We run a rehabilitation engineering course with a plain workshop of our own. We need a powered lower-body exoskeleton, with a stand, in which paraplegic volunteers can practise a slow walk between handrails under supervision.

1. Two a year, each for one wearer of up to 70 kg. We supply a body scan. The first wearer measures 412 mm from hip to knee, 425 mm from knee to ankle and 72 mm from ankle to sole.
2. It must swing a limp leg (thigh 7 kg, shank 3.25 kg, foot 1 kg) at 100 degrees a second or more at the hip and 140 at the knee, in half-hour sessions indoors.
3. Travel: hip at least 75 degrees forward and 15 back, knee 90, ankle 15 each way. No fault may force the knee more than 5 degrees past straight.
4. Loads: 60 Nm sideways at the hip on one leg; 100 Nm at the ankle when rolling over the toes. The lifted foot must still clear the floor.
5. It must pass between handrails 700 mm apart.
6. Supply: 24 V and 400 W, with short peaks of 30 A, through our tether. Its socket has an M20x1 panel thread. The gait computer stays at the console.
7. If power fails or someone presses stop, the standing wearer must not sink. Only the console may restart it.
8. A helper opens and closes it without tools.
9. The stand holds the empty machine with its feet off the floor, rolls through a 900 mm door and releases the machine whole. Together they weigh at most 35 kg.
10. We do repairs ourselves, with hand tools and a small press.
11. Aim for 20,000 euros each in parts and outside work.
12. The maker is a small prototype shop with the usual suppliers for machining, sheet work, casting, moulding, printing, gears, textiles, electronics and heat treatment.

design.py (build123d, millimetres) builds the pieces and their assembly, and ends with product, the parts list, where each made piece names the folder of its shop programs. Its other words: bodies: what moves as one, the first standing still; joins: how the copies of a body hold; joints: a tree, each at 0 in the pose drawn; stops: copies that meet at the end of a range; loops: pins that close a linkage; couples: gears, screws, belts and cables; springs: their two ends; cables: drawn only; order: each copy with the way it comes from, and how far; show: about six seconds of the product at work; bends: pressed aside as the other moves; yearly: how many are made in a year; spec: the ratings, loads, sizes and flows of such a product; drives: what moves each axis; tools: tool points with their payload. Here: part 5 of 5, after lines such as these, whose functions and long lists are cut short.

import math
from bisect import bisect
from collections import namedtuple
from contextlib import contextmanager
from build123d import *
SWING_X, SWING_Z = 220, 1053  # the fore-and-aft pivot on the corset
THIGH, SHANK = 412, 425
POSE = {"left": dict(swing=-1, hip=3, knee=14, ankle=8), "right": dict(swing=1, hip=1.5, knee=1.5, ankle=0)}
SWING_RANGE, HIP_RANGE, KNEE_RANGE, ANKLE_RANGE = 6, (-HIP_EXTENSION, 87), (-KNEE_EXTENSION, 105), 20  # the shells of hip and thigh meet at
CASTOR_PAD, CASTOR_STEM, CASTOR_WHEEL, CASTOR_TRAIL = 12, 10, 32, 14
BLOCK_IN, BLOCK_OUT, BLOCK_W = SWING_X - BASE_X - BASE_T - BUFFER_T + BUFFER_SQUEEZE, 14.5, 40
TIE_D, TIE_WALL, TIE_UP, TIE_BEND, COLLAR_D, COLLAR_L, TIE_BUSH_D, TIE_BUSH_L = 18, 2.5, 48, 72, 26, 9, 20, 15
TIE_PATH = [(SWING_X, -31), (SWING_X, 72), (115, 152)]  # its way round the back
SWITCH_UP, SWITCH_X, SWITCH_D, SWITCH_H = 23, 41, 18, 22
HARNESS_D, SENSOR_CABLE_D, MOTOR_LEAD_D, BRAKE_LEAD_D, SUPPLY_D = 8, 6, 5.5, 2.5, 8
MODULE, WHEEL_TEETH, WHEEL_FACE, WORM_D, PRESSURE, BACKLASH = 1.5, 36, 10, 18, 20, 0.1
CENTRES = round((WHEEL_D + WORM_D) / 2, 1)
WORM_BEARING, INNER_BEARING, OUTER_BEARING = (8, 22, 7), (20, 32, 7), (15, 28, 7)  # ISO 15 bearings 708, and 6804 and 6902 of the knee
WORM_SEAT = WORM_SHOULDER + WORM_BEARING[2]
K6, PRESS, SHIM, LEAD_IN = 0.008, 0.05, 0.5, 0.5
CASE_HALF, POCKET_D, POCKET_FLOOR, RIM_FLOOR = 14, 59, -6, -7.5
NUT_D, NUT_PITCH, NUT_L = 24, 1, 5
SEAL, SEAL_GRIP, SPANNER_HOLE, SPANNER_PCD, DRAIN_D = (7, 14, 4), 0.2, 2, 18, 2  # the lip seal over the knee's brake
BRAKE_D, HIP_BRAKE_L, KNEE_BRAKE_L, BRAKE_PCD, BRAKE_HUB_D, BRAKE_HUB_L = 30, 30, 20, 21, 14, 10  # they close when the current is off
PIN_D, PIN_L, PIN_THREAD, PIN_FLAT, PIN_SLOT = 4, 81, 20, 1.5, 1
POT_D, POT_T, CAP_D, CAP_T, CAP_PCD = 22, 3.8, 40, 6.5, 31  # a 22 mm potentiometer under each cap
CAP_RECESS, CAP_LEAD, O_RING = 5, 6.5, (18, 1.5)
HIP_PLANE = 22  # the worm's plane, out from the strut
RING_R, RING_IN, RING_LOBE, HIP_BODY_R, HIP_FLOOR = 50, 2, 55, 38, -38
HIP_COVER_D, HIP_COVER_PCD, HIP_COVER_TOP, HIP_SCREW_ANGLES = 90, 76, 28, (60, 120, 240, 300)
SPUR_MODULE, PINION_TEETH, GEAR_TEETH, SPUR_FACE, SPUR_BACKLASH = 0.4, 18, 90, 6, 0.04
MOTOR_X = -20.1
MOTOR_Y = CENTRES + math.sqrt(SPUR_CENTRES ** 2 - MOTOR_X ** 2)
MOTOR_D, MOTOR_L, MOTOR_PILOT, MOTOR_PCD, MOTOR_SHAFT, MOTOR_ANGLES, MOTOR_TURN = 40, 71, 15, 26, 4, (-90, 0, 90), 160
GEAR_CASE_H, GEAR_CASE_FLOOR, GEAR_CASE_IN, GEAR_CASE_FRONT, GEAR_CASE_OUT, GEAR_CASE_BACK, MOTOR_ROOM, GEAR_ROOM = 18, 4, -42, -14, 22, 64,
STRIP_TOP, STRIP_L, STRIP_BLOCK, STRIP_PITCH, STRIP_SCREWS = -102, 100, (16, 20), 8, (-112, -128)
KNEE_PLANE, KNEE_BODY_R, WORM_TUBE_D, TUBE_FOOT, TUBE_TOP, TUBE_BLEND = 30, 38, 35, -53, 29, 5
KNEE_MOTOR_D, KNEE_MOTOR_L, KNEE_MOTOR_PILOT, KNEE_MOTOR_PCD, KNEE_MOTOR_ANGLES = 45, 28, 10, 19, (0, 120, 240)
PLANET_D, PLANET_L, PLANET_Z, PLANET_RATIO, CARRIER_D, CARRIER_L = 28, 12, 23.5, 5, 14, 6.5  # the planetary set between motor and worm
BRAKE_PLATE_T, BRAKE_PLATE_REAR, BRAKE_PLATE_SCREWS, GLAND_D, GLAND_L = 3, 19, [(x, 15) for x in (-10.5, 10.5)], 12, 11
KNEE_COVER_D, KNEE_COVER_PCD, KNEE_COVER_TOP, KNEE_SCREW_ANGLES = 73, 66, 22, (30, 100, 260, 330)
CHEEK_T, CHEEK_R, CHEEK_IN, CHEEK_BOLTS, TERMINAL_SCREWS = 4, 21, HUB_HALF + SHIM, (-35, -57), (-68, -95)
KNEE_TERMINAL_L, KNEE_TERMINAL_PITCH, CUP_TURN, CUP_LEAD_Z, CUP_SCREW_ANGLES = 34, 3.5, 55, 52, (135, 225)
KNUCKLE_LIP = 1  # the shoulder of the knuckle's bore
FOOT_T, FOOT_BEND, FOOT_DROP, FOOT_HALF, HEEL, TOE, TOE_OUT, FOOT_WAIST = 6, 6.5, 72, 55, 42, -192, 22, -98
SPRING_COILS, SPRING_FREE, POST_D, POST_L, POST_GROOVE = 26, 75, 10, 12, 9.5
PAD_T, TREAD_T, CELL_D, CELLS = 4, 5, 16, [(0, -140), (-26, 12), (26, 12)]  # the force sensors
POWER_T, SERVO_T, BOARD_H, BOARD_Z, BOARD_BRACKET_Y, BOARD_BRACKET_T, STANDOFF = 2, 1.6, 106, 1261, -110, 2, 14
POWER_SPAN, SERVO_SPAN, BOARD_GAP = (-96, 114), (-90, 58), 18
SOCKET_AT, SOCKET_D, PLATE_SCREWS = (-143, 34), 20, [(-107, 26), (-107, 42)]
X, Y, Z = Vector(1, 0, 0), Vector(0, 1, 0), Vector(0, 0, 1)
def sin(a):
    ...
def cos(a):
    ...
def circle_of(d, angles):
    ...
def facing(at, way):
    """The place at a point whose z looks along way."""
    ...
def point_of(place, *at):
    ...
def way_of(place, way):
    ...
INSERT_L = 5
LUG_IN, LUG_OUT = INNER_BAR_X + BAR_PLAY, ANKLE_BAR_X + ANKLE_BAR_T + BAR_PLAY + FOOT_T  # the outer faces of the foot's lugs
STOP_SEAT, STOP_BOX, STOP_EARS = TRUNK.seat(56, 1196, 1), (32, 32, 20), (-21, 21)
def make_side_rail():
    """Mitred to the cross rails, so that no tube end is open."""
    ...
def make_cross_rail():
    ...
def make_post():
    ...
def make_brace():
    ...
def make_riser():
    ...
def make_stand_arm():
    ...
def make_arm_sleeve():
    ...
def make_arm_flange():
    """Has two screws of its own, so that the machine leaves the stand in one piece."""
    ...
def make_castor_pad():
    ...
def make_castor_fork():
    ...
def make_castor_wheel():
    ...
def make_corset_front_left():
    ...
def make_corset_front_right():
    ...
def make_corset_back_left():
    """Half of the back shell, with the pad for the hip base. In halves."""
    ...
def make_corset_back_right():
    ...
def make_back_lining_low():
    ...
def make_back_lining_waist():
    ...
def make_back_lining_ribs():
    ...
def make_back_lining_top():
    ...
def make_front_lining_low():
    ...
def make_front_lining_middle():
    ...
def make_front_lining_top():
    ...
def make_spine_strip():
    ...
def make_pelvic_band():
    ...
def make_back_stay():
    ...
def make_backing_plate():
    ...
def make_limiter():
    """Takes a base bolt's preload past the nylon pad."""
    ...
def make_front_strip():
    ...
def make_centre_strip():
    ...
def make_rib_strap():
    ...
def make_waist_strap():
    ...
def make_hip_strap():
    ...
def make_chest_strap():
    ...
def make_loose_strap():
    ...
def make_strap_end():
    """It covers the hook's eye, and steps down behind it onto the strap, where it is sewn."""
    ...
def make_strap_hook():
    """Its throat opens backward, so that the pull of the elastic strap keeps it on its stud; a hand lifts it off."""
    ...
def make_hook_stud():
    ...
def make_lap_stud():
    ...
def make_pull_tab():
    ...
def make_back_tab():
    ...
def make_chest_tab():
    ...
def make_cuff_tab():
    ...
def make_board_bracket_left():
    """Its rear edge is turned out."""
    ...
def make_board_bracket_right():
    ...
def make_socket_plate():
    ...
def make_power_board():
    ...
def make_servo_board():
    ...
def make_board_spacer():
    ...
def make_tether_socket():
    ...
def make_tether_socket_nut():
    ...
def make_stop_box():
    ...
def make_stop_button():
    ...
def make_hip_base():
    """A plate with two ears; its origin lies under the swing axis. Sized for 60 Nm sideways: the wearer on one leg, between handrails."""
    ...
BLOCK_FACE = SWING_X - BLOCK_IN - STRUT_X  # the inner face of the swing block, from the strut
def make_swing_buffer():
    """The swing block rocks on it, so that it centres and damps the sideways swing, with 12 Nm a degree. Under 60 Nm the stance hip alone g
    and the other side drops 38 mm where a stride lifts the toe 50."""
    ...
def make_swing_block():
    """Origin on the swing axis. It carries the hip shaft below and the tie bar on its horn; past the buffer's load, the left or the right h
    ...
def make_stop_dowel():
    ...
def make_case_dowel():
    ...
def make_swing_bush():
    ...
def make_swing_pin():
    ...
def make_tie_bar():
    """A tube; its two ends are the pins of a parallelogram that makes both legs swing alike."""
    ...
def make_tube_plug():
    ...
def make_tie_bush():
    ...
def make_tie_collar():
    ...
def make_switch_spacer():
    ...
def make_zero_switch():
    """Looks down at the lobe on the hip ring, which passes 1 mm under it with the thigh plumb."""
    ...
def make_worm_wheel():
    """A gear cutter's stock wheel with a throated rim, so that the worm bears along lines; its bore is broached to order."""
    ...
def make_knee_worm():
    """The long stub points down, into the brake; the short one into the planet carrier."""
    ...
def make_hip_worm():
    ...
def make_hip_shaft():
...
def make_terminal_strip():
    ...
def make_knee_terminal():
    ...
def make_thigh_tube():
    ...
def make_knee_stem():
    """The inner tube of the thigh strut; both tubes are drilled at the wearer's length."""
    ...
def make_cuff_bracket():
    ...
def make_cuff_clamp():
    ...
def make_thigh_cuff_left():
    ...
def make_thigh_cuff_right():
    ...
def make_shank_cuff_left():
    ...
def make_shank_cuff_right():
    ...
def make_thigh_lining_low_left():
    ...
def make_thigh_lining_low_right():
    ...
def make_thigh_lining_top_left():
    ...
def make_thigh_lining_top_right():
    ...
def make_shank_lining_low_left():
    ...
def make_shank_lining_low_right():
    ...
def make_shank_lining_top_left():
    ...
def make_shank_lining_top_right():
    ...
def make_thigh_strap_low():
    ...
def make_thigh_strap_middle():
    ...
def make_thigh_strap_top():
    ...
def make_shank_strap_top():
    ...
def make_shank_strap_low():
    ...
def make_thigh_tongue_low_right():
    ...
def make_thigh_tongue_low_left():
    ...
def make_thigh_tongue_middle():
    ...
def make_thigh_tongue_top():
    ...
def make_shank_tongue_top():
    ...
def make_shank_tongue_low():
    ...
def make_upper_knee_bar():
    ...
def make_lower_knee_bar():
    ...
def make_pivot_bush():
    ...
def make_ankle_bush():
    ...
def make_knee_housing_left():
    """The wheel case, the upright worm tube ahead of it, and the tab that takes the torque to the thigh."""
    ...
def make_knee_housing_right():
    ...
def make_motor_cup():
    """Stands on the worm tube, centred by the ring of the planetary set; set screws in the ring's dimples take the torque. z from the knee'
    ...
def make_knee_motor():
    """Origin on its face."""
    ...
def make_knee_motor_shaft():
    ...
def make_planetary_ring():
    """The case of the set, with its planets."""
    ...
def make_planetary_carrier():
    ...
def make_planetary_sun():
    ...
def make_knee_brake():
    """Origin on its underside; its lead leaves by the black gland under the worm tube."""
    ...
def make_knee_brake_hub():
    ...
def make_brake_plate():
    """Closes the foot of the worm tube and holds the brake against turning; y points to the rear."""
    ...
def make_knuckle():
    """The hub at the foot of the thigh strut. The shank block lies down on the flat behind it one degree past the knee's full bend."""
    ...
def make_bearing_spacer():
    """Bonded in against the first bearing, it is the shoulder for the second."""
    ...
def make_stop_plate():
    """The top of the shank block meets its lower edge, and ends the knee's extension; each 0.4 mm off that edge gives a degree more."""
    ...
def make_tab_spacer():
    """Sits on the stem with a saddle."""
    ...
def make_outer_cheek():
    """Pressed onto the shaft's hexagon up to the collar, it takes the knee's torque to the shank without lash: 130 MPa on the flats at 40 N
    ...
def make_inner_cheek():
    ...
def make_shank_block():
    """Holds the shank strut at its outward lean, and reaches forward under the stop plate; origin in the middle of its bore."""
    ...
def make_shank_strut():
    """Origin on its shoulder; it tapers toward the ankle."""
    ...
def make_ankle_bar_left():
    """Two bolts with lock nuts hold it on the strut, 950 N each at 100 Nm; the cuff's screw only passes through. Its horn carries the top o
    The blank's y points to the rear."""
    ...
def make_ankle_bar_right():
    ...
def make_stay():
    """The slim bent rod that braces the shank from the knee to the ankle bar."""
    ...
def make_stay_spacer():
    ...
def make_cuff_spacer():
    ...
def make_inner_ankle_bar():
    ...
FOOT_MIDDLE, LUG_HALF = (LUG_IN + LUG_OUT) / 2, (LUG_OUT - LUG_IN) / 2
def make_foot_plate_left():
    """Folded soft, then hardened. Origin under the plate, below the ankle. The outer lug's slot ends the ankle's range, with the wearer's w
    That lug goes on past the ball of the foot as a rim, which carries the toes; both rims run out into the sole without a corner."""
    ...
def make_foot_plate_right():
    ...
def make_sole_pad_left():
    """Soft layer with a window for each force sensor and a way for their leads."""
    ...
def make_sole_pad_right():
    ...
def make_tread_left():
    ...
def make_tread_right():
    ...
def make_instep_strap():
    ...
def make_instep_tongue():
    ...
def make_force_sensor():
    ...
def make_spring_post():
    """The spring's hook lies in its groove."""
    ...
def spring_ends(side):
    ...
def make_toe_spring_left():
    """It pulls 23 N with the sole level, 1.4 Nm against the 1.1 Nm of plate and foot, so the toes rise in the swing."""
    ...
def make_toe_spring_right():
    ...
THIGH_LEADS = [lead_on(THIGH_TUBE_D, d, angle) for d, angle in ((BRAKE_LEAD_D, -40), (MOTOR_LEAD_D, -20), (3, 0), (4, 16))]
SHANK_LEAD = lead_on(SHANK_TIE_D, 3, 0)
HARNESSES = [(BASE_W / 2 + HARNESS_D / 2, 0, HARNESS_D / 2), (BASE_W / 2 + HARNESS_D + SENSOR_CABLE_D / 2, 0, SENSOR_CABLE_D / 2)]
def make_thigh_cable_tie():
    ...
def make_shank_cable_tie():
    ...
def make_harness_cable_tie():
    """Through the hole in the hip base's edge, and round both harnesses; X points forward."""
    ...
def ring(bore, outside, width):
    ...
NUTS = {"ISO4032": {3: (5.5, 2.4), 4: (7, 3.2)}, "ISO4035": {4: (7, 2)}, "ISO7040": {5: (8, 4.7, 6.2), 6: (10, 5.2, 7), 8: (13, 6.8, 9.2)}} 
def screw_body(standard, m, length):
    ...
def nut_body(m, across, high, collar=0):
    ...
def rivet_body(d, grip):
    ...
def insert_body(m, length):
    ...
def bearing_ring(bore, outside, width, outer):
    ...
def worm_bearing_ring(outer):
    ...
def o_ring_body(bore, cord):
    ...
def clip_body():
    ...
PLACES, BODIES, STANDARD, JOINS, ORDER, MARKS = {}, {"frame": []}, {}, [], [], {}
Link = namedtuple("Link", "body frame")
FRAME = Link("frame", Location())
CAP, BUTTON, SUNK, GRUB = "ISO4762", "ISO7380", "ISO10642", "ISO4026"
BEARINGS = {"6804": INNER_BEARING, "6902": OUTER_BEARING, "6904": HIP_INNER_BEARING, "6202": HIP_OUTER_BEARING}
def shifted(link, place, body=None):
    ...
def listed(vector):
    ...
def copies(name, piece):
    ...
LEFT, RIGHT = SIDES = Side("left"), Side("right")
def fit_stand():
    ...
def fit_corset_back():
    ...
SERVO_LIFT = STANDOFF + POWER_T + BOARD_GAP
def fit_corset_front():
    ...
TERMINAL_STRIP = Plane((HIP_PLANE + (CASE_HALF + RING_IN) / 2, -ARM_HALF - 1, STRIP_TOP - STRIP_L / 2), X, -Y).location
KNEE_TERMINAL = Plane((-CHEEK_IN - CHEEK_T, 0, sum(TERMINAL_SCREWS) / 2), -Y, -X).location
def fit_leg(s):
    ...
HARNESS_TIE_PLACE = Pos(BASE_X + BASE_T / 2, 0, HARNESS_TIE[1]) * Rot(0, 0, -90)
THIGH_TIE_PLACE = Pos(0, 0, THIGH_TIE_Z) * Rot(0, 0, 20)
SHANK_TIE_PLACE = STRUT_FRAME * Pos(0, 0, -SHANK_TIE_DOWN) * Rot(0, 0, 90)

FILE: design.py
def fit_cable_ties(s):
    """They hold the cables above the hip, above the knee and above the ankle."""
    for name, link, place, round_it in (("Harness", FRAME, HARNESS_TIE_PLACE, "Hip base"), ("Thigh", s.knee, THIGH_TIE_PLACE, "Thigh tube"), ("Shank", s.shank, SHANK_TIE_PLACE, "Shank strut")):
        copy = s.lay(f"{name} cable tie", link, place, "z")
        s.step(copy, link, in_place="tied")
        JOINS.append([copy, MARKS[s.hand, round_it], "tie"])


def fit_tie_bar():
    pin = LEFT.at(LEFT.swing, 0, 0, TIE_UP)
    bar = Link("tie bar", Pos(pin.X - SWING_X, 0, pin.Z))

    def collars(way):
        for x in (SWING_X, -SWING_X):
            place = Plane((x, way.Y * (BLOCK_W / 2 + 0.1), 0), Z, way).location
            LEFT.put("Tie collar", bar, place, way_of(place.inverse(), -Y * (70 if way.Y > 0 else 20)))
            LEFT.screw(GRUB, 4, 4, bar, place * facing((TIE_D / 2 + 4, 0, COLLAR_L / 2), X))
    with LEFT.aside("tie bar"):
        tie_bar = LEFT.put("Tie bar", bar, Location())
        collars(Y)
    LEFT.bring("tie bar", bar, Y * 150)
    collars(-Y)
    for x in (SWING_X, -SWING_X):
        LEFT.put("Tube plug", bar, facing((x, TIE_PATH[0][1], 0), -Y), Z * 12, press=tie_bar)


fit_stand()
fit_corset_back()
fit_leg(LEFT)
fit_leg(RIGHT)
fit_tie_bar()
fit_corset_front()
fit_cable_ties(LEFT)
fit_cable_ties(RIGHT)


# ================================================================ materials and bought parts
TAN, LINING, BROWN, WEBBING = "#dca05c paint", "#57412e leather", "#8a4522 leather", "#c9a070 fabric"
MADE = [  # material, finish, pieces; a name that ends in * has a left and a right piece
    ("mild steel S235", "black paint", "Cross rail, Side rail, Post, Brace, Castor pad, Riser, Stand arm, Arm sleeve, Arm flange"),
    ("PA12", TAN, "Corset front*, Corset back*, Thigh cuff*, Shank cuff*"),
    ("aluminium 5052-H32", "aluminium", "Back stay, Board bracket*, Socket plate, Brake plate"),
    ("aluminium 5052-H32", "#3a3836 anodised aluminium", "Gear guard"),
    ("aluminium 6061-T6", "#7d848a anodised aluminium", "Foot plate*"),
    ("aluminium 6061-T6", "aluminium", "Hip housing*, Hip cover, Seat plate, Dome, Sensor cap, Knee housing*, Knee cover, Motor cup, "
                                       "Pelvic band, Tab spacer, Shank block, Board spacer, Switch spacer, Stay spacer, Cuff spacer, Bearing spacer"),
    ("aluminium 6061-T6", "#3a3836 anodised aluminium", "Gear case*, Strut socket, Bearer plate"),
    ("aluminium 7075-T6", "aluminium", "Inner plate"),
    ("aluminium 7075-T6", "#4a4541 anodised aluminium", "Hip base, Swing block, Knuckle, Inner cheek, Shank strut"),
    ("stainless steel 304", "stainless steel", "Backing plate, Strap hook, Upper knee bar, Lower knee bar, Inner ankle bar, Stay"),
    ("stainless steel 303", "stainless steel", "Sensor pin, Spring post, Limiter, Wheel spacer, Hook stud, Lap stud"),
    ("structural steel S355", "blackened steel", "Tie collar, Thigh tube, Knee stem, Cuff bracket, Cuff clamp"),
    ("steel C45", "blackened steel", "Stop plate, Hip stop"),
    ("alloy steel 42CrMo4", "blackened steel", "Swing pin, Tie bar, Outer cheek, Ankle bar*"),
    ("alloy steel 42CrMo4", "steel", "Hip shaft, Knee shaft, Hip pinion, Hip gear"),
    ("case-hardening steel 16MnCr5", "steel", "Hip worm, Knee worm"),
    ("phosphor bronze", "bronze", "Swing bush, Pivot bush, Ankle bush"),
    ("brass C360", "brass", "Worm nut, Seal nut"),
    ("spring steel", "blackened steel", "Toe spring*"),
    ("fabric", "#cfc8b0 fabric", "Front strip"),
    ("fabric", "#b39470 fabric", "Rib strap, Waist strap, Hip strap, Chest strap, Loose strap"),
    ("fabric", WEBBING, "Thigh strap low, Thigh strap middle, Thigh strap top, Shank strap top, Shank strap low, "
                        "Thigh tongue low*, Thigh tongue middle, Thigh tongue top, Shank tongue top, Shank tongue low, Instep strap, Instep tongue"),
    ("leather", "#bd7d55 leather", "Centre strip"),
    ("leather", BROWN, "Strap end, Back tab, Chest tab, Cuff tab"),
    ("leather", "#3d2416 leather", "Pull tab"),
    ("foam", "#3a332b foam", "Sole pad*"),
    ("foam", LINING, "Back lining low, Back lining waist, Back lining ribs, Back lining top, Front lining low, Front lining middle, Front lining top, "
                     "Thigh lining low*, Thigh lining top*, Shank lining low*, Shank lining top*"),
    ("leather", "#7a5a44 leather", "Spine strip"),
    ("rubber", "#3a332b rubber", "Tread*"),
    ("rubber", "black rubber", "Swing buffer"),  # polyurethane spring sheet of 95 Shore A
    ("FR4", "#44552f plastic", "Power board, Servo board")]


def thread(male, d, pitch, start, end):
    return {"male": male, "d": d, "pitch": pitch, "from": listed(Vector(start)), "to": listed(Vector(end))}


def unit(bought, material, finish, grams, *threads):
    return {"bought": bought, "material": material, "finish": finish, "grams": grams, **({"threads": list(threads)} if threads else {})}


CASTOR, POT = "swivel castor 32 mm with M8x10 stem, 40 kg", "conductive plastic hollow-shaft potentiometer 22 mm, 10 kohm"
HIP_MOTOR = "DC motor 40 mm with power-off brake of 0.4 Nm, 24 V 100 W, 3600 rpm, 0.24 Nm at 4.5 A, shaft end 4 mm"
KNEE_MOTOR = "flat brushless motor 45 x 28 mm with Hall sensors, 24 V 65 W, 4840 rpm, 0.13 Nm at 3.5 A"
PLANETARY, KNEE_BRAKE = "planetary gear set 28 x 12 mm, 5:1, 3 Nm peak", "permanent-magnet power-off brake 30 x 20 mm, 0.6 Nm, 24 V 6 W"
STOP_SWITCH, TETHER = "latching emergency stop button in box, 1 NC, 24 V 3 A", "hybrid panel socket M23, 2 pins of 30 A and 22 for signals, side outlet"
BOUGHT = {
    "Castor fork": unit(CASTOR, "steel", "black paint", 60, thread(True, 8, 1.25, (0, 0, 0), (0, 0, CASTOR_STEM))),
    "Castor wheel": unit(CASTOR, "PA6", "black plastic", 18),
    "Hip motor": unit(HIP_MOTOR, "steel", "#2b2b2b paint", 500, *[thread(False, 3, 0.5, (x, y, 0), (x, y, -6)) for x, y in circle_of(MOTOR_PCD, MOTOR_ANGLES)]),
    "Hip motor shaft": unit(HIP_MOTOR, "steel", "steel", 8),
    "Knee motor": unit(KNEE_MOTOR, "steel", "aluminium", 140, *[thread(False, 3, 0.5, (x, y, 0), (x, y, 4.5)) for x, y in circle_of(KNEE_MOTOR_PCD, KNEE_MOTOR_ANGLES)]),
    "Knee motor shaft": unit(KNEE_MOTOR, "steel", "steel", 3),
    **{f"Planetary {part}": unit(PLANETARY, "steel", "steel", grams) for part, grams in (("ring", 32), ("carrier", 6), ("sun", 3))},
    "Knee brake": unit(KNEE_BRAKE, "steel", "black plastic", 65, *[thread(False, 3, 0.5, (x, y, 0), (x, y, 5)) for x, y in circle_of(BRAKE_PCD, (0, 180))]),
    "Knee brake hub": unit(KNEE_BRAKE, "steel", "steel", 9),
    "Worm wheel": unit("throated worm wheel of CuSn12Ni, module 1.5, 36 teeth, 14 wide, for an 18 mm worm", "phosphor bronze", "bronze", 195),
    "Worm seal": unit("radial shaft seal {}x{}x{}, NBR".format(*SEAL), "rubber NBR", "black rubber", 1),
    "Potentiometer": unit(POT, "PBT-GF30", "black plastic", 5),
    "Potentiometer rotor": unit(POT, "PBT-GF30", "black plastic", 1),
    "Zero switch": unit("inductive proximity switch 18 mm, PNP, 10 to 30 V", "stainless steel 304", "stainless steel", 20),
    "Force sensor": unit("force-sensing resistor button 16 x 4 mm, 1000 N, 12 V", "stainless steel 304", "stainless steel", 6),
    "Terminal strip": unit("two-tier terminal strip, 2 x 12 poles, 24 A", "PA6", "#77705a plastic", 60),
    "Knee terminal": unit("terminal strip, 6 poles, 3 A", "PA6", "#77705a plastic", 4),
    "Stop box": unit(STOP_SWITCH, "ABS", "black plastic", 25),
    "Stop button": unit(STOP_SWITCH, "ABS", "#c0281e plastic", 5),
    "Tether socket": unit(TETHER, "brass C360", "nickel", 40, thread(True, SOCKET_D, 1, (0, 0, 2), (0, 0, -9))),
    "Tether socket nut": unit("panel nut M20x1", "brass C360", "nickel", 3, thread(False, SOCKET_D, 1, (0, 0, 0), (0, 0, 3))),
    "Shim": unit(STANDARD["Shim"], "steel", "steel", 0.4),
    "Thick shim": unit(STANDARD["Thick shim"], "steel", "steel", 1.2),
    "Case dowel": unit("hardened dowel pin ISO 8734 3x20", "bearing steel 100Cr6", "steel", 1.1),
    "Stop dowel": unit("hardened dowel pin ISO 8734 6x20", "bearing steel 100Cr6", "steel", 4.4),
    "Spring pin": unit("spring pin ISO 8752 2.5x16", "spring steel", "blackened steel", 0.4),
    **{f"{where} cable tie": unit("cable tie 2.5 mm", "PA6", "black plastic", 0.3) for where in ("Harness", "Thigh", "Shank")},
    "Tie bush": unit("PTFE-lined plain bush ISO 3547 18x20x15", "steel", "steel", 7),
    "Tube plug": unit("ribbed end plug for tube 18 x 2.5", "LDPE", "black plastic", 1.5),
    "Key": unit(STANDARD["Key"], "steel C45", "steel", 5),
    **{f"Bearing {size} {part} ring": {"bought": f"BEARING {size}"} for size in ("6804", "6902", "6202") for part in ("inner", "outer")},
    **{f"Bearing 6904 {part} ring": unit("sealed ball bearing 6904, 20x37x9", "bearing steel 100Cr6", "steel", grams) for part, grams in (("inner", 12), ("outer", 25))},
    **{f"Bearing 708 {part} ring": unit("angular contact ball bearing 708, 8x22x7", "bearing steel 100Cr6", "steel", grams) for part, grams in (("inner", 4), ("outer", 8))}}

HANDS = {"left": 1, "right": -1}
PLANNED_THREADS = {
    **{nut: [thread(True, NUT_D, NUT_PITCH, (0, 0, 0), (0, 0, NUT_L))] for nut in ("Worm nut", "Seal nut")},
    "Sensor pin": [thread(True, PIN_D, 0.7, (0, 0, PIN_L), (0, 0, PIN_L - PIN_THREAD))],
    "Hip cover": [thread(False, PIN_D, 0.7, (0, 0, HIP_COVER_TOP), (0, 0, HIP_RECESS))],
    "Knee cover": [thread(False, PIN_D, 0.7, (0, 0, KNEE_COVER_TOP), (0, 0, CASE_HALF))],
    **{f"Hip housing {hand}": [thread(False, NUT_D, NUT_PITCH, (k * CENTRES, HIP_FLOOR, 0), (k * CENTRES, -WORM_SEAT, 0))] for hand, k in HANDS.items()},
    **{f"Knee housing {hand}": [thread(False, NUT_D, NUT_PITCH, (-k * CENTRES, TUBE_FOOT + KNEE_BRAKE_L + 0.5, 0), (-k * CENTRES, -WORM_SEAT, 0))] for hand, k in HANDS.items()}}


def piece_list():
    pieces = {name: {"bought": size} for name, size in STANDARD.items()} | BOUGHT
    for material, finish, names in MADE:
        for kind in names.split(", "):
            for name in [f"{kind[:-1]} {hand}" for hand in HANDS] if kind.endswith("*") else [kind]:
                pieces[name] = {"folder": name.lower().replace(" ", "_"), "material": material, "finish": finish}
                pieces[name].update({"threads": PLANNED_THREADS[name]} if name in PLANNED_THREADS else {})
    return pieces


# ================================================================ how it moves
# Both joints are geared 180:1. Rated: the motor's torque x the ratio, with the running worm at 55 %. Peak: at the amplifier's limit (15 A hip, 14 A knee), with the
# starting worm at 45 %. The worms' flanks are polished and greased. A running worm doesn't lock, so each drive has a brake that closes without current.
HIP_RATED, HIP_PEAK, HIP_SPEED = 23, 64, 120
KNEE_RATED, KNEE_PEAK, KNEE_SPEED = 12.2, 40, 160
WEARER = {"Thigh cuff": 7, "Shank cuff": 3.25, "Foot plate": 1}  # kg: the limp leg of a wearer of 70 kg
LOADS = {"swing": 60, "ankle": 100}  # Nm on the stops: that wearer on one leg, whose own hip joint bears the weight, and rolling over the toes
JOINTS, COUPLES, DRIVES, STOPS, SPRINGS, TOOLS = [], [], [], [], [], []


def hinge(s, name, on_link, moves, link, axis, limits=None, **more):
    """axis: as on the left side; limits: from the upright stance."""
    posed = POSE[s.hand].get(name, 0)
    JOINTS.append({"name": f"{s.hand} {name}", "type": "hinge", "on": on_link.body, "moves": moves, "at": listed(s.at(link)), "axis": listed(s.along(link, axis) * s.sign),
                   **({"range": [limit - posed for limit in limits]} if limits else {}), **more})
    return JOINTS[-1]


def link_joints(s):
    def mark(name):
        return MARKS[s.hand, name]

    # The wearer's weight swings the legs sideways, against the buffers. Only in the stand must they be raised first, to pass its posts
    swing = hinge(s, "swing", FRAME, s.swing.body, s.swing, -Y, (-SWING_RANGE, SWING_RANGE), after={"left hip": 30, "right hip": 30}, holds_by="load")
    STOPS.append({"joint": swing["name"], "at": swing["range"][1], "between": [mark("Swing block"), mark("Hip base")]})
    hip = hinge(s, "hip", s.swing, s.thigh.body, s.hip, -X, HIP_RANGE)
    knee = hinge(s, "knee", s.thigh, s.shank.body, s.knee, X, KNEE_RANGE)
    for joint, *between in ((hip, "Hip stop", "Stop dowel"), (knee, "Shank block", "Stop plate")):
        STOPS.append({"joint": joint["name"], "at": joint["range"][0], "between": [mark(name) for name in between]})
    ankle = hinge(s, "ankle", s.shank, s.foot.body, s.ankle, -X, (-ANKLE_RANGE, ANKLE_RANGE), holds_by="load")
    STOPS.extend({"joint": ankle["name"], "at": end, "between": [mark("Foot plate"), mark("Ankle stop")]} for end in ankle["range"])
    top, foot = spring_ends(s.hand)
    ends = [listed(s.at(s.ankle, *(a + (b - a).normalized() * (POST_D + 0.3) / 2))) for a, b in ((top, foot), (foot, top))]
    SPRINGS.append({"copy": mark("Toe spring"), "from": [s.shank.body, ends[0]], "to": [s.foot.body, ends[1]]})
    for joint, link, wheel_turn in (("hip", s.hip, X), ("knee", s.knee, X)):
        worm = mark(f"{joint} worm place")
        centre, axis = worm.position, way_of(worm, Z)
        JOINTS.append({"name": f"{s.hand} {joint} worm", "type": "hinge", "on": s.thigh.body, "moves": f"{s.hand} {joint} worm", "at": listed(centre), "axis": listed(axis)})
        rise = (s.along(link, wheel_turn) * s.sign).cross(centre - s.at(link)).dot(axis)  # the teeth move so along the worm as the joint bends
        COUPLES.append({"follows": f"{s.hand} {joint} worm", "drive": f"{s.hand} {joint}", "ratio": -math.copysign(WHEEL_TEETH, rise), "between": [mark(f"{joint} worm"), mark(f"{joint} wheel")]})
    pinion = PLACES["Hip pinion"][s is RIGHT]
    JOINTS.append({"name": f"{s.hand} hip rotor", "type": "hinge", "on": s.thigh.body, "moves": f"{s.hand} hip rotor", "at": listed(pinion.position), "axis": listed(way_of(pinion, -Z))})
    COUPLES.append({"follows": f"{s.hand} hip rotor", "drive": f"{s.hand} hip worm", "ratio": -GEAR_TEETH / PINION_TEETH, "between": [mark("Hip pinion"), mark("Hip gear")]})
    sun = PLACES["Planetary sun"][s is RIGHT]
    JOINTS.append({"name": f"{s.hand} knee rotor", "type": "hinge", "on": s.thigh.body, "moves": f"{s.hand} knee rotor", "at": listed(sun.position), "axis": listed(way_of(sun, -Z))})
    COUPLES.append({"follows": f"{s.hand} knee rotor", "drive": f"{s.hand} knee worm", "ratio": PLANET_RATIO, "between": [mark("Planetary sun"), mark("Planetary carrier")], "unit": True})
    middles = ((s.knee, -112, 10, 0.57 * THIGH), (s.shank, -62, 16, -0.43 * SHANK), (s.foot, FOOT_MIDDLE, -60, -FOOT_DROP))
    TOOLS.extend({"on": mark(name), "at": listed(s.at(*middle)), "payload_kg": kg} for (name, kg), middle in zip(WEARER.items(), middles))
    DRIVES.append({"joint": f"{s.hand} hip", "by": [mark("Hip motor"), mark("Hip motor shaft")], "rated": HIP_RATED, "peak": HIP_PEAK, "speed": HIP_SPEED, "brake": True})
    DRIVES.append({"joint": f"{s.hand} knee", "by": [mark("Knee motor"), mark("Knee motor shaft")], "rated": KNEE_RATED, "peak": KNEE_PEAK, "speed": KNEE_SPEED, "brake": True})


for side in SIDES:
    link_joints(side)
hinge(LEFT, "tie pin", LEFT.swing, "tie bar", shifted(LEFT.swing, Pos(0, 0, TIE_UP)), Y, (-SWING_RANGE - 1, SWING_RANGE + 1))
LOOPS = [{"between": ["tie bar", RIGHT.swing.body], "at": listed(RIGHT.at(RIGHT.swing, 0, 0, TIE_UP)), "axis": [0, 1, 0]}]


def stride(seconds, swing, left, right):
    """One pose of the gait: the sideways swing, and (hip, knee, ankle) of each leg from the upright stance."""
    move = {f"{hand} {joint}": angle - POSE[hand][joint] for hand, angles in zip(HANDS, (left, right)) for joint, angle in zip(("hip", "knee", "ankle"), angles)}
    return {"move": {"left swing": swing - POSE["left"]["swing"], **move}, "seconds": seconds}


# A knee that bears the wearer alone is bent 4 degrees, which its drive holds at its rating; his weight leans the pelvis toward the lifted leg.
SHOW = [stride(0.8, 2, (28, 62, 10), (-6, 4, 0)), stride(0.6, 0, (30, 6, 4), (-16, 8, 12)), stride(0.8, -2, (-6, 4, 0), (28, 62, 10)),
        stride(0.6, 0, (-16, 8, 12), (30, 6, 4)), stride(1.0, 2, (44, 84, 10), (-6, 4, 0)), stride(0.8, 0, (32, 6, 4), (-16, 8, 14)),
        stride(1.0, -2, (-6, 4, 0), (44, 84, 10)), stride(0.9, POSE["left"]["swing"], *([POSE[hand][j] for j in ("hip", "knee", "ankle")] for hand in HANDS))]


# ================================================================ cables
# Rails: the tether brings 24 V, 30 A (2 x 4 mm2) to the socket and on to J1 of the power board. There each joint has a relay, a 15 A fuse and an amplifier.
#   All four at their rated current take 16 A; the swinging leg, at both its limits, 29 A.
#   So the amplifiers share a limit of 15 A, and of 28 A in a short peak, which serves the stance leg first.
#   A 2 A resettable fuse feeds the stop circuit, the brakes and the regulators: 12 V, 0.3 A (servo board, sensors) and 5 V, 0.1 A (Hall sensors, pulses).
# Hip motors (4.5 A, limited to 15 A) and knee motors (3.5 A, limited to 14 A): amplifiers A1 to A4, J3 right and J4 left, by the motor harness (5 x 1 mm2)
#   to the upper tier of the terminal strip, and by a lead each from there.
# Brakes (0.25 A each): a transistor each, which the amplifier's READY switches on; J5 right and J6 left, by the sensor harness and a thin lead from the strip.
# Potentiometers, Hall sensors, zero switches and force sensors: inputs J5 and J6, by the sensor harness to the terminal strip; the knee's potentiometer and
#   the foot's sensors go on by the white and the black lead to the knee terminal. The left zero switch has a lead of its own to J6.
# Angles go by the link wires to the four servo stages; commands, angles, heartbeat, zero and sole signals go by J7 and the socket to the computer.
# Stop button: J2, in series with the relay K5, which holds itself; as it drops, K1 to K4 take the 24 V off the amplifiers and the brakes close. A silent
#   computer, a joint that lags its command or leaves the range set for the wearer, or a broken wiper drops it too. Only the console's start button resets it;
#   even held down, that gives no power while any command lies outside the range, so it can only drive a joint back in.
# The leg harnesses are pulled off J3 to J6 before the front of the corset comes off.
CABLES = []
BLACK, WHITE, YELLOW = "black rubber", "#d8d2c0 plastic", "#d6cf4a plastic"
BEHIND = BOARD_BRACKET_Y - STANDOFF + 3.5  # the plugs on the back of the power board
BOARD_FOOT = BOARD_Z - BOARD_H / 2
PLUGS = {"supply": 41, "stop": -58, "computer": -34, "motors": -30, "sensors": 12, "servo link": 34, "power link": 92}  # along their edge


def cable(s, d, finish, start, *points, end):
    """Through (link, x, y, z); start and end give the ways in which it leaves its first point and meets its last."""
    at = [s.at(link, *p) for link, *p in points]
    ways = [s.along(points[0][0], start), *((b - a).normalized() + (c - b).normalized() for a, b, c in zip(at, at[1:], at[2:])), s.along(points[-1][0], end)]
    CABLES.append({"d": d, "finish": finish, "through": [[p[0].body, listed(a), listed(w.normalized())] for p, a, w in zip(points, at, ways)]})


def tied(link, place, lead):
    """The two points at which a lead comes down through a cable tie."""
    return [(link, *point_of(place, *lead[:2], z)) for z in (6, -6)]


def wire_leg(s):
    def pole(k, side, tier=0):
        return s.thigh, *point_of(TERMINAL_STRIP, side * STRIP_BLOCK[0] / 2, (5.5 - k) * STRIP_PITCH, (tier + 0.5) * STRIP_BLOCK[1] / 2)

    def knee_pole(k, side):
        return s.shank, -CHEEK_IN - CHEEK_T - 3, 7 * side, KNEE_TERMINAL.position.Z + (2.5 - k) * KNEE_TERMINAL_PITCH

    f, thigh, knee, shank, foot = FRAME, s.thigh, s.knee, s.shank, s.foot
    edge = abs(POWER_SPAN[s is LEFT])
    motors, sensors = ((f, edge, BEHIND, BOARD_Z + PLUGS[key]) for key in ("motors", "sensors"))
    (motor_tie, sensor_tie), strip_x = (tied(f, HARNESS_TIE_PLACE, lead) for lead in HARNESSES), TERMINAL_STRIP.position.X
    over = [(f, 150, -110, 1236), (f, 184, -88, 1212), (f, 192, -54, 1166)] if s is LEFT else [(f, 128, -122, 1230), (f, 172, -112, 1204), (f, 192, -62, 1160)]
    cable(s, HARNESS_D, BLACK, X, motors, *over, *motor_tie, (f, 187, -46, 1052), (f, 196, -92, 1022), (thigh, -14, -104, -28), (thigh, 12, -72, -52), (thigh, strip_x - 2, -41, STRIP_TOP + 28), (thigh, strip_x, -36, STRIP_TOP), end=-Z)
    over = [(f, 136, -116, 1290), (f, 164, -106, 1314), (f, 196, -84, 1290)] if s is LEFT else [(f, 128, -120, 1270), (f, 176, -102, 1256)]
    cable(s, SENSOR_CABLE_D, BLACK, X, sensors, *over, (f, 203, -66, 1200), *sensor_tie, (f, 196, -62, 1066), (f, 182, -98, 1040), (f, 174, -104, 995), (thigh, -44, -90, -66), (thigh, -16, -66, -100), pole(0, -1), end=X)
    for n, (k, finish) in enumerate(zip((2, 3, 7, 8, 9), ("#b03024 plastic", "#2f62b0 plastic", BLACK, YELLOW, WHITE))):  # the motor harness's five cores
        cable(s, 2.2, finish, X, (thigh, strip_x + HARNESS_D / 2, -39 + 1.5 * n, STRIP_TOP + 4), (thigh, 48 + 2 * n, -42 + 2 * n, STRIP_TOP - 6), (thigh, 50 + 2 * n, -42 + n, pole(k, 1)[3] + 9), pole(k, 1, 1), end=-X)
    motor_x, motor_end = HIP_PLANE + MOTOR_X, HIP_FLOOR - GEAR_CASE_H - MOTOR_L
    cable(s, MOTOR_LEAD_D, BLACK, -X, pole(2, -1, 1), (thigh, 4, -26, -119), (thigh, motor_x, MOTOR_Y - MOTOR_D / 2, -115), end=Y)
    cable(s, BRAKE_LEAD_D, BLACK, -X, pole(2, -1), (thigh, 14, -22, -124), (thigh, 19, 18, -124), (thigh, 22, 31, -131), (thigh, 25, 40, -141), (thigh, motor_x + BRAKE_D / 2, MOTOR_Y, motor_end - 20), end=-X)
    cable(s, 2.5, WHITE, -X, (s.hip, BLOCK_FACE - CAP_T, 0, CAP_LEAD), (s.hip, -42, -16, 4), (thigh, -34, -44, -34), (thigh, -2, -42, -84), pole(1, -1), end=X)
    if s is LEFT:
        cable(s, 3.5, BLACK, X, (f, edge, BEHIND, BOARD_Z + PLUGS["sensors"] - 7), (f, 150, -112, 1274), (f, 166, -102, 1256), (f, 142, -118, 1226), (f, 166, -102, 1198), (f, 206, -44, 1220),
              (f, 220, 22, 1196), (f, 232, 46, 1130), (s.swing, SWITCH_X - 4, 34, SWITCH_UP + 8), (s.swing, SWITCH_X, SWITCH_D / 2, SWITCH_UP), end=-Y)
    else:
        cable(s, 2.5, WHITE, -Y, (s.swing, SWITCH_X, -SWITCH_D / 2, SWITCH_UP), (s.swing, 62, -28, 12), (s.swing, 80, -28, -24), (thigh, 54, -44, -48), (thigh, 54, -38, -96), pole(1, 1), end=-X)
    out = Vector(cos(CUP_TURN), sin(CUP_TURN), 0)
    lead = Vector(KNEE_PLANE, -CENTRES, CUP_LEAD_Z) + out * KNEE_MOTOR_D / 2
    cable(s, MOTOR_LEAD_D, BLACK, -X, pole(8, -1, 1), (thigh, 4, -38, -192), (thigh, 18, -14, -228), *tied(knee, THIGH_TIE_PLACE, THIGH_LEADS[1]), (knee, 28, 0, 116), (knee, 52, 4, 80),
          (knee, *(lead + out * 14)), (knee, *lead), end=-out)
    gland = TUBE_FOOT - GLAND_L
    cable(s, BRAKE_LEAD_D, BLACK, -X, pole(9, -1), (thigh, 10, -26, -200), (thigh, 11, -14, -232), *tied(knee, THIGH_TIE_PLACE, THIGH_LEADS[0]), (knee, 12, -16, 120), (knee, -2, -24, 76), (knee, -3, -34, 46),
          (knee, 9, -40, 14), (knee, 10, -42, TUBE_FOOT), (knee, 19, -39, gland - 10), (knee, KNEE_PLANE, -CENTRES, gland), end=Z)
    for lead, finish, k, wide in zip(THIGH_LEADS[2:], (WHITE, BLACK), (10, 11), (0, 5)):
        cable(s, 2 * lead[2], finish, -X, pole(k, -1), (thigh, 16 + wide / 2, -23, -203 - wide), (thigh, 23 + wide, 0, -228 - wide), *tied(knee, THIGH_TIE_PLACE, lead), (knee, 8, 19 + wide, 112), (knee, -16, 24 + wide, 62),
              (knee, -34 - 2 * wide, 28 + wide, 6), (shank, -28 - wide, 26 + wide, -48), knee_pole(k - 9, 1), end=-Y)
    cable(s, 2.5, WHITE, -X, (shank, -CHEEK_IN - CHEEK_T - CAP_T, 0, CAP_LEAD), (shank, -34, -4, -8), (shank, -30, -18, -52), knee_pole(1, -1), end=Y)
    sole, (toe, inner, outer) = shifted(foot, Pos(FOOT_MIDDLE, 0, -FOOT_DROP - FOOT_T - PAD_T / 2)), CELLS
    cable(s, 3, BLACK, Y, knee_pole(4, 1), (shank, -10, 22, -104), (shank, 6, 17, -150), *tied(shank, SHANK_TIE_PLACE, SHANK_LEAD), (shank, 20, 16, -310), (shank, 26, 30, -380), (foot, LUG_OUT + 10, 26, -34),
          (sole, LUG_HALF + 10, outer[1] + 2, 10), (sole, FOOT_HALF, outer[1], 0), (sole, outer[0] + CELL_D / 2, outer[1], 0), end=-X)
    for cell in map(Vector, (toe, inner)):
        way = (cell - Vector(outer)).normalized()
        cable(s, 3, BLACK, way, (sole, *(Vector(outer) + way * CELL_D / 2)), (sole, *(cell - way * CELL_D / 2)), end=way)


def wire_chest():
    f, (x, y) = FRAME, SOCKET_AT
    socket = (BOARD_BRACKET_Y + 4, BOARD_Z + y - SOCKET_D / 2)
    supply, stop, computer = ((f, PLUGS[key], BEHIND, BOARD_FOOT) for key in ("supply", "stop", "computer"))
    cable(LEFT, SUPPLY_D, BLACK, -Z, (f, x - 3, *socket), (f, -153, -110, 1248), (f, -140, -112, 1200), (f, -94, -121, 1188), (f, -20, -122, 1186), (f, 24, -122, 1178), supply, end=Z)
    cable(LEFT, SENSOR_CABLE_D, BLACK, -Z, (f, x + 4, *socket), (f, -131, -108, 1246), (f, -112, -124, 1204), (f, -72, -129, 1184), (f, -44, -126, 1186), computer, end=Z)
    box = shifted(f, STOP_SEAT)
    cable(RIGHT, 3, BLACK, -Y, (box, 0, -STOP_BOX[1] / 2, 10), (f, 138, -90, 1166), (f, 112, -102, 1164), (f, 78, -112, 1176), (f, -stop[1], *stop[2:]), end=Z)
    front = BOARD_BRACKET_Y - POWER_T - 2.5
    cable(LEFT, 4, YELLOW, -Z, (f, PLUGS["servo link"], front - SERVO_LIFT, BOARD_FOOT), (f, 66, -136, BOARD_FOOT - 15), (f, PLUGS["power link"], front - STANDOFF, BOARD_FOOT), end=Z)


for side in SIDES:
    wire_leg(side)
wire_chest()


if __name__ == "__main__":
    assembly = Compound(children=[
        *copies("Cross rail", make_cross_rail()),  # Cross rail

        *copies("Side rail", make_side_rail()),  # Side rail
        *copies("Post", make_post()),  # Post
        *copies("Brace", make_brace()),  # Brace
        *copies("Castor pad", make_castor_pad()),  # Castor pad
        *copies("Castor fork", make_castor_fork()),  # Castor fork
        *copies("Castor wheel", make_castor_wheel()),  # Castor wheel
        *copies("Riser", make_riser()),  # Riser
        *copies("Stand arm", make_stand_arm()),  # Stand arm
        *copies("Button screw M6x40", screw_body("ISO7380", 6, 40)),  # Button screw M6x40
        *copies("Lock nut M6", nut_body(6, *NUTS["ISO7040"][6])),  # Lock nut M6
        *copies("Arm sleeve", make_arm_sleeve()),  # Arm sleeve
        *copies("Arm flange", make_arm_flange()),  # Arm flange
        *copies("Corset back left", make_corset_back_left()),  # Corset back left
        *copies("Corset back right", make_corset_back_right()),  # Corset back right
        *copies("Insert M4", insert_body(4, INSERT_L)),  # Insert M4
        *copies("Pelvic band", make_pelvic_band()),  # Pelvic band
        *copies("Rivet 4x10", rivet_body(4, 10)),  # Rivet 4x10
        *copies("Back stay", make_back_stay()),  # Back stay
        *copies("Rivet 4x7", rivet_body(4, 7)),  # Rivet 4x7
        *copies("Limiter", make_limiter()),  # Limiter
        *copies("Backing plate", make_backing_plate()),  # Backing plate
        *copies("Hip base", make_hip_base()),  # Hip base
        *copies("Countersunk screw M6x25", screw_body("ISO10642", 6, 25)),  # Countersunk screw M6x25
        *copies("Cap screw M6x30", screw_body("ISO4762", 6, 30)),  # Cap screw M6x30
        *copies("Hip shaft", make_hip_shaft()),  # Hip shaft
        *copies("Key", make_key()),  # Key
        *copies("Hip motor", make_hip_motor()),  # Hip motor
        *copies("Hip motor shaft", make_hip_motor_shaft()),  # Hip motor shaft
        *copies("Hip pinion", make_hip_pinion()),  # Hip pinion
        *copies("Gear case left", make_gear_case_left()),  # Gear case left
        *copies("Cap screw M3x8", screw_body("ISO4762", 3, 8)),  # Cap screw M3x8
        *copies("Swing block", make_swing_block()),  # Swing block
        *copies("Swing bush", make_swing_bush()),  # Swing bush
        *copies("Tie bush", make_tie_bush()),  # Tie bush
        *copies("Stop dowel", make_stop_dowel()),  # Stop dowel
        *copies("Switch spacer", make_switch_spacer()),  # Switch spacer
        *copies("Zero switch", make_zero_switch()),  # Zero switch
        *copies("Cap screw M5x40", screw_body("ISO4762", 5, 40)),  # Cap screw M5x40
        *copies("Hip housing left", make_hip_housing_left()),  # Hip housing left
        *copies("Bearing 6904 inner ring", bearing_ring(*BEARINGS["6904"], False)),  # Bearing 6904 inner ring
        *copies("Bearing 6904 outer ring", bearing_ring(*BEARINGS["6904"], True)),  # Bearing 6904 outer ring
        *copies("Bearing 708 inner ring", worm_bearing_ring(False)),  # Bearing 708 inner ring
        *copies("Bearing 708 outer ring", worm_bearing_ring(True)),  # Bearing 708 outer ring
        *copies("Worm wheel", make_worm_wheel()),  # Worm wheel
        *copies("Hip worm", make_hip_worm()),  # Hip worm
        *copies("Worm nut", make_worm_nut()),  # Worm nut
        *copies("Wheel spacer", make_wheel_spacer()),  # Wheel spacer
        *copies("Bearing 6202 inner ring", bearing_ring(*BEARINGS["6202"], False)),  # Bearing 6202 inner ring
        *copies("Bearing 6202 outer ring", bearing_ring(*BEARINGS["6202"], True)),  # Bearing 6202 outer ring
        *copies("Shaft clip", clip_body()),  # Shaft clip
        *copies("Hip cover", make_hip_cover()),  # Hip cover
        *copies("Countersunk screw M3x10", screw_body("ISO10642", 3, 10)),  # Countersunk screw M3x10
        *copies("Sensor pin", make_sensor_pin()),  # Sensor pin
        *copies("Thin nut M4", nut_body(4, *NUTS["ISO4035"][4])),  # Thin nut M4
        *copies("Potentiometer", make_potentiometer()),  # Potentiometer
        *copies("Potentiometer rotor", make_potentiometer_rotor()),  # Potentiometer rotor
        *copies("O-ring", o_ring_body(*O_RING)),  # O-ring
        *copies("Sensor cap", make_sensor_cap()),  # Sensor cap
        *copies("Hip gear", make_hip_gear()),  # Hip gear
        *copies("Spring pin", make_spring_pin()),  # Spring pin
        *copies("Cap screw M4x20", screw_body("ISO4762", 4, 20)),  # Cap screw M4x20
        *copies("Case dowel", make_case_dowel()),  # Case dowel
        *copies("Gear guard", make_gear_guard()),  # Gear guard
        *copies("Button screw M3x6", screw_body("ISO7380", 3, 6)),  # Button screw M3x6
        *copies("Strut socket", make_strut_socket()),  # Strut socket
        *copies("Cap screw M5x20", screw_body("ISO4762", 5, 20)),  # Cap screw M5x20
        *copies("Inner plate", make_inner_plate()),  # Inner plate
        *copies("Button screw M4x12", screw_body("ISO7380", 4, 12)),  # Button screw M4x12
        *copies("Button screw M5x12", screw_body("ISO7380", 5, 12)),  # Button screw M5x12
        *copies("Cuff bracket", make_cuff_bracket()),  # Cuff bracket
        *copies("Button screw M4x8", screw_body("ISO7380", 4, 8)),  # Button screw M4x8
        *copies("Seat plate", make_seat_plate()),  # Seat plate
        *copies("Bearer plate", make_bearer_plate()),  # Bearer plate
        *copies("Cap screw M4x10", screw_body("ISO4762", 4, 10)),  # Cap screw M4x10
        *copies("Dome", make_dome()),  # Dome
        *copies("Cap screw M4x16", screw_body("ISO4762", 4, 16)),  # Cap screw M4x16
        *copies("Terminal strip", make_terminal_strip()),  # Terminal strip
        *copies("Cap screw M3x20", screw_body("ISO4762", 3, 20)),  # Cap screw M3x20
        *copies("Knuckle", make_knuckle()),  # Knuckle
        *copies("Bearing 6902 inner ring", bearing_ring(*BEARINGS["6902"], False)),  # Bearing 6902 inner ring
        *copies("Bearing 6902 outer ring", bearing_ring(*BEARINGS["6902"], True)),  # Bearing 6902 outer ring
        *copies("Bearing spacer", make_bearing_spacer()),  # Bearing spacer
        *copies("Stop plate", make_stop_plate()),  # Stop plate
        *copies("Countersunk screw M3x6", screw_body("ISO10642", 3, 6)),  # Countersunk screw M3x6
        *copies("Knee stem", make_knee_stem()),  # Knee stem
        *copies("Button screw M5x40", screw_body("ISO7380", 5, 40)),  # Button screw M5x40
        *copies("Lock nut M5", nut_body(5, *NUTS["ISO7040"][5])),  # Lock nut M5
        *copies("Shank block", make_shank_block()),  # Shank block
        *copies("Shank strut", make_shank_strut()),  # Shank strut
        *copies("Knee shaft", make_knee_shaft()),  # Knee shaft
        *copies("Outer cheek", make_outer_cheek()),  # Outer cheek
        *copies("Shim", ring(OUTER_BEARING[0] + 0.1, 19, SHIM)),  # Shim
        *copies("Thick shim", ring(OUTER_BEARING[0] + 0.1, 19, SHIM + KNUCKLE_LIP)),  # Thick shim
        *copies("Inner cheek", make_inner_cheek()),  # Inner cheek
        *copies("Countersunk screw M5x40", screw_body("ISO10642", 5, 40)),  # Countersunk screw M5x40
        *copies("Tab spacer", make_tab_spacer()),  # Tab spacer
        *copies("Knee housing left", make_knee_housing_left()),  # Knee housing left
        *copies("Cap screw M5x45", screw_body("ISO4762", 5, 45)),  # Cap screw M5x45
        *copies("Bearing 6804 inner ring", bearing_ring(*BEARINGS["6804"], False)),  # Bearing 6804 inner ring
        *copies("Bearing 6804 outer ring", bearing_ring(*BEARINGS["6804"], True)),  # Bearing 6804 outer ring
        *copies("Knee worm", make_knee_worm()),  # Knee worm
        *copies("Planetary ring", make_planetary_ring()),  # Planetary ring
        *copies("Planetary carrier", make_planetary_carrier()),  # Planetary carrier
        *copies("Planetary sun", make_planetary_sun()),  # Planetary sun
        *copies("Set screw M3x5", screw_body("ISO4026", 3, 5)),  # Set screw M3x5
        *copies("Motor cup", make_motor_cup()),  # Motor cup
        *copies("Knee motor", make_knee_motor()),  # Knee motor
        *copies("Knee motor shaft", make_knee_motor_shaft()),  # Knee motor shaft
        *copies("Knee brake", make_knee_brake()),  # Knee brake
        *copies("Knee brake hub", make_knee_brake_hub()),  # Knee brake hub
        *copies("Brake plate", make_brake_plate()),  # Brake plate
        *copies("Button screw M3x8", screw_body("ISO7380", 3, 8)),  # Button screw M3x8
        *copies("Knee cover", make_knee_cover()),  # Knee cover
        *copies("Countersunk screw M3x8", screw_body("ISO10642", 3, 8)),  # Countersunk screw M3x8
        *copies("Knee terminal", make_knee_terminal()),  # Knee terminal
        *copies("Button screw M3x10", screw_body("ISO7380", 3, 10)),  # Button screw M3x10
        *copies("Cap screw M5x70", screw_body("ISO4762", 5, 70)),  # Cap screw M5x70
        *copies("Thigh cuff left", make_thigh_cuff_left()),  # Thigh cuff left
        *copies("Rivet 3x4", rivet_body(3, 4)),  # Rivet 3x4
        *copies("Upper knee bar", make_upper_knee_bar()),  # Upper knee bar
        *copies("Thigh strap low", make_thigh_strap_low()),  # Thigh strap low
        *copies("Thigh tongue low left", make_thigh_tongue_low_left()),  # Thigh tongue low left
        *copies("Cuff tab", make_cuff_tab()),  # Cuff tab
        *copies("Rivet 3x8", rivet_body(3, 8)),  # Rivet 3x8
        *copies("Rivet 3x6", rivet_body(3, 6)),  # Rivet 3x6
        *copies("Thigh strap middle", make_thigh_strap_middle()),  # Thigh strap middle
        *copies("Thigh tongue middle", make_thigh_tongue_middle()),  # Thigh tongue middle
        *copies("Thigh strap top", make_thigh_strap_top()),  # Thigh strap top
        *copies("Thigh tongue top", make_thigh_tongue_top()),  # Thigh tongue top
        *copies("Shank cuff left", make_shank_cuff_left()),  # Shank cuff left
        *copies("Insert M5", insert_body(5, INSERT_L)),  # Insert M5
        *copies("Lower knee bar", make_lower_knee_bar()),  # Lower knee bar
        *copies("Inner ankle bar", make_inner_ankle_bar()),  # Inner ankle bar
        *copies("Shank strap top", make_shank_strap_top()),  # Shank strap top
        *copies("Shank tongue top", make_shank_tongue_top()),  # Shank tongue top
        *copies("Shank strap low", make_shank_strap_low()),  # Shank strap low
        *copies("Shank tongue low", make_shank_tongue_low()),  # Shank tongue low
        *copies("Foot plate left", make_foot_plate_left()),  # Foot plate left
        *copies("Sole pad left", make_sole_pad_left()),  # Sole pad left
        *copies("Force sensor", make_force_sensor()),  # Force sensor
        *copies("Tread left", make_tread_left()),  # Tread left
        *copies("Instep strap", make_instep_strap()),  # Instep strap
        *copies("Instep tongue", make_instep_tongue()),  # Instep tongue
        *copies("Spring post", make_spring_post()),  # Spring post
        *copies("Nut M4", nut_body(4, *NUTS["ISO4032"][4])),  # Nut M4
        *copies("Swing pin", make_swing_pin()),  # Swing pin
        *copies("Lock nut M8", nut_body(8, *NUTS["ISO7040"][8])),  # Lock nut M8
        *copies("Thigh tube", make_thigh_tube()),  # Thigh tube
        *copies("Cuff clamp", make_cuff_clamp()),  # Cuff clamp
        *copies("Button screw M4x10", screw_body("ISO7380", 4, 10)),  # Button screw M4x10
        *copies("Button screw M5x35", screw_body("ISO7380", 5, 35)),  # Button screw M5x35
        *copies("Button screw M4x6", screw_body("ISO7380", 4, 6)),  # Button screw M4x6
        *copies("Pivot bush", make_pivot_bush()),  # Pivot bush
        *copies("Button screw M5x16", screw_body("ISO7380", 5, 16)),  # Button screw M5x16
        *copies("Ankle bar left", make_ankle_bar_left()),  # Ankle bar left
        *copies("Cuff spacer", make_cuff_spacer()),  # Cuff spacer
        *copies("Stay spacer", make_stay_spacer()),  # Stay spacer
        *copies("Stay", make_stay()),  # Stay
        *copies("Button screw M5x30", screw_body("ISO7380", 5, 30)),  # Button screw M5x30
        *copies("Ankle bush", make_ankle_bush()),  # Ankle bush
        *copies("Button screw M6x20", screw_body("ISO7380", 6, 20)),  # Button screw M6x20
        *copies("Toe spring left", make_toe_spring_left()),  # Toe spring left
        *copies("Gear case right", make_gear_case_right()),  # Gear case right
        *copies("Hip housing right", make_hip_housing_right()),  # Hip housing right
        *copies("Knee housing right", make_knee_housing_right()),  # Knee housing right
        *copies("Thigh cuff right", make_thigh_cuff_right()),  # Thigh cuff right
        *copies("Thigh tongue low right", make_thigh_tongue_low_right()),  # Thigh tongue low right
        *copies("Shank cuff right", make_shank_cuff_right()),  # Shank cuff right
        *copies("Foot plate right", make_foot_plate_right()),  # Foot plate right
        *copies("Sole pad right", make_sole_pad_right()),  # Sole pad right
        *copies("Tread right", make_tread_right()),  # Tread right
        *copies("Ankle bar right", make_ankle_bar_right()),  # Ankle bar right
        *copies("Toe spring right", make_toe_spring_right()),  # Toe spring right
        *copies("Tie bar", make_tie_bar()),  # Tie bar
        *copies("Tie collar", make_tie_collar()),  # Tie collar
        *copies("Set screw M4x4", screw_body("ISO4026", 4, 4)),  # Set screw M4x4
        *copies("Tube plug", make_tube_plug()),  # Tube plug
        *copies("Corset front left", make_corset_front_left()),  # Corset front left
        *copies("Front strip", make_front_strip()),  # Front strip
        *copies("Rib strap", make_rib_strap()),  # Rib strap
        *copies("Strap hook", make_strap_hook()),  # Strap hook
        *copies("Strap end", make_strap_end()),  # Strap end
        *copies("Waist strap", make_waist_strap()),  # Waist strap
        *copies("Hip strap", make_hip_strap()),  # Hip strap
        *copies("Corset front right", make_corset_front_right()),  # Corset front right
        *copies("Chest tab", make_chest_tab()),  # Chest tab
        *copies("Centre strip", make_centre_strip()),  # Centre strip
        *copies("Rivet 3x2", rivet_body(3, 2)),  # Rivet 3x2
        *copies("Chest strap", make_chest_strap()),  # Chest strap
        *copies("Stop box", make_stop_box()),  # Stop box
        *copies("Stop button", make_stop_button()),  # Stop button
        *copies("Board bracket left", make_board_bracket_left()),  # Board bracket left
        *copies("Standoff", ring(3, 4.2, STANDOFF)),  # Standoff
        *copies("Board bracket right", make_board_bracket_right()),  # Board bracket right
        *copies("Socket plate", make_socket_plate()),  # Socket plate
        *copies("Tether socket", make_tether_socket()),  # Tether socket
        *copies("Tether socket nut", make_tether_socket_nut()),  # Tether socket nut
        *copies("Power board", make_power_board()),  # Power board
        *copies("Board spacer", make_board_spacer()),  # Board spacer
        *copies("Servo board", make_servo_board()),  # Servo board
        *copies("Button screw M3x25", screw_body("ISO7380", 3, 25)),  # Button screw M3x25
        *copies("Nut M3", nut_body(3, *NUTS["ISO4032"][3])),  # Nut M3
        *copies("Loose strap", make_loose_strap()),  # Loose strap
        *copies("Pull tab", make_pull_tab()),  # Pull tab
        *copies("Lap stud", make_lap_stud()),  # Lap stud
        *copies("Hook stud", make_hook_stud()),  # Hook stud
        *copies("Back tab", make_back_tab()),  # Back tab
        *copies("Harness cable tie", make_harness_cable_tie()),  # Harness cable tie
        *copies("Thigh cable tie", make_thigh_cable_tie()),  # Thigh cable tie
        *copies("Shank cable tie", make_shank_cable_tie()),  # Shank cable tie
        *copies("Cap screw M4x25", screw_body("ISO4762", 4, 25)),  # Cap screw M4x25
        *copies("Hip stop", make_hip_stop()),  # Hip stop
        *copies("Swing buffer", make_swing_buffer()),  # Swing buffer
        *copies("Seal nut", make_seal_nut()),  # Seal nut
        *copies("Worm seal", make_worm_seal()),  # Worm seal
        *copies("Back lining low", make_back_lining_low()),  # Back lining low
        *copies("Back lining waist", make_back_lining_waist()),  # Back lining waist
        *copies("Back lining ribs", make_back_lining_ribs()),  # Back lining ribs
        *copies("Back lining top", make_back_lining_top()),  # Back lining top
        *copies("Front lining low", make_front_lining_low()),  # Front lining low
        *copies("Front lining middle", make_front_lining_middle()),  # Front lining middle
        *copies("Front lining top", make_front_lining_top()),  # Front lining top
        *copies("Spine strip", make_spine_strip()),  # Spine strip
        *copies("Thigh lining low left", make_thigh_lining_low_left()),  # Thigh lining low left
        *copies("Thigh lining low right", make_thigh_lining_low_right()),  # Thigh lining low right
        *copies("Thigh lining top left", make_thigh_lining_top_left()),  # Thigh lining top left
        *copies("Thigh lining top right", make_thigh_lining_top_right()),  # Thigh lining top right
        *copies("Shank lining low left", make_shank_lining_low_left()),  # Shank lining low left
        *copies("Shank lining low right", make_shank_lining_low_right()),  # Shank lining low right
        *copies("Shank lining top left", make_shank_lining_top_left()),  # Shank lining top left
        *copies("Shank lining top right", make_shank_lining_top_right()),  # Shank lining top right
    ])

product = {
    "name": "Active exoskeleton with electric drives",
    "yearly": 2,
    "pieces": piece_list(),
    "bodies": BODIES,
    "joins": JOINS,
    "joints": JOINTS,
    "stops": STOPS,
    "loops": LOOPS,
    "couples": COUPLES,
    "springs": SPRINGS,
    "bends": [[MARKS[hand, "Swing buffer"], MARKS[hand, "Swing block"]] for hand in HANDS],
    "drives": DRIVES,
    "tools": TOOLS,
    "cables": CABLES,
    "order": ORDER,
    "show": SHOW,
    "spec": {"loads": [{"joint": f"{hand} {joint}", "newton_metres": load} for hand in HANDS for joint, load in LOADS.items()],
             "grams": 27000, "volts": 24, "watts": 400}}  # the mass is an estimate: 16 kg for the machine and 11 kg for its stand
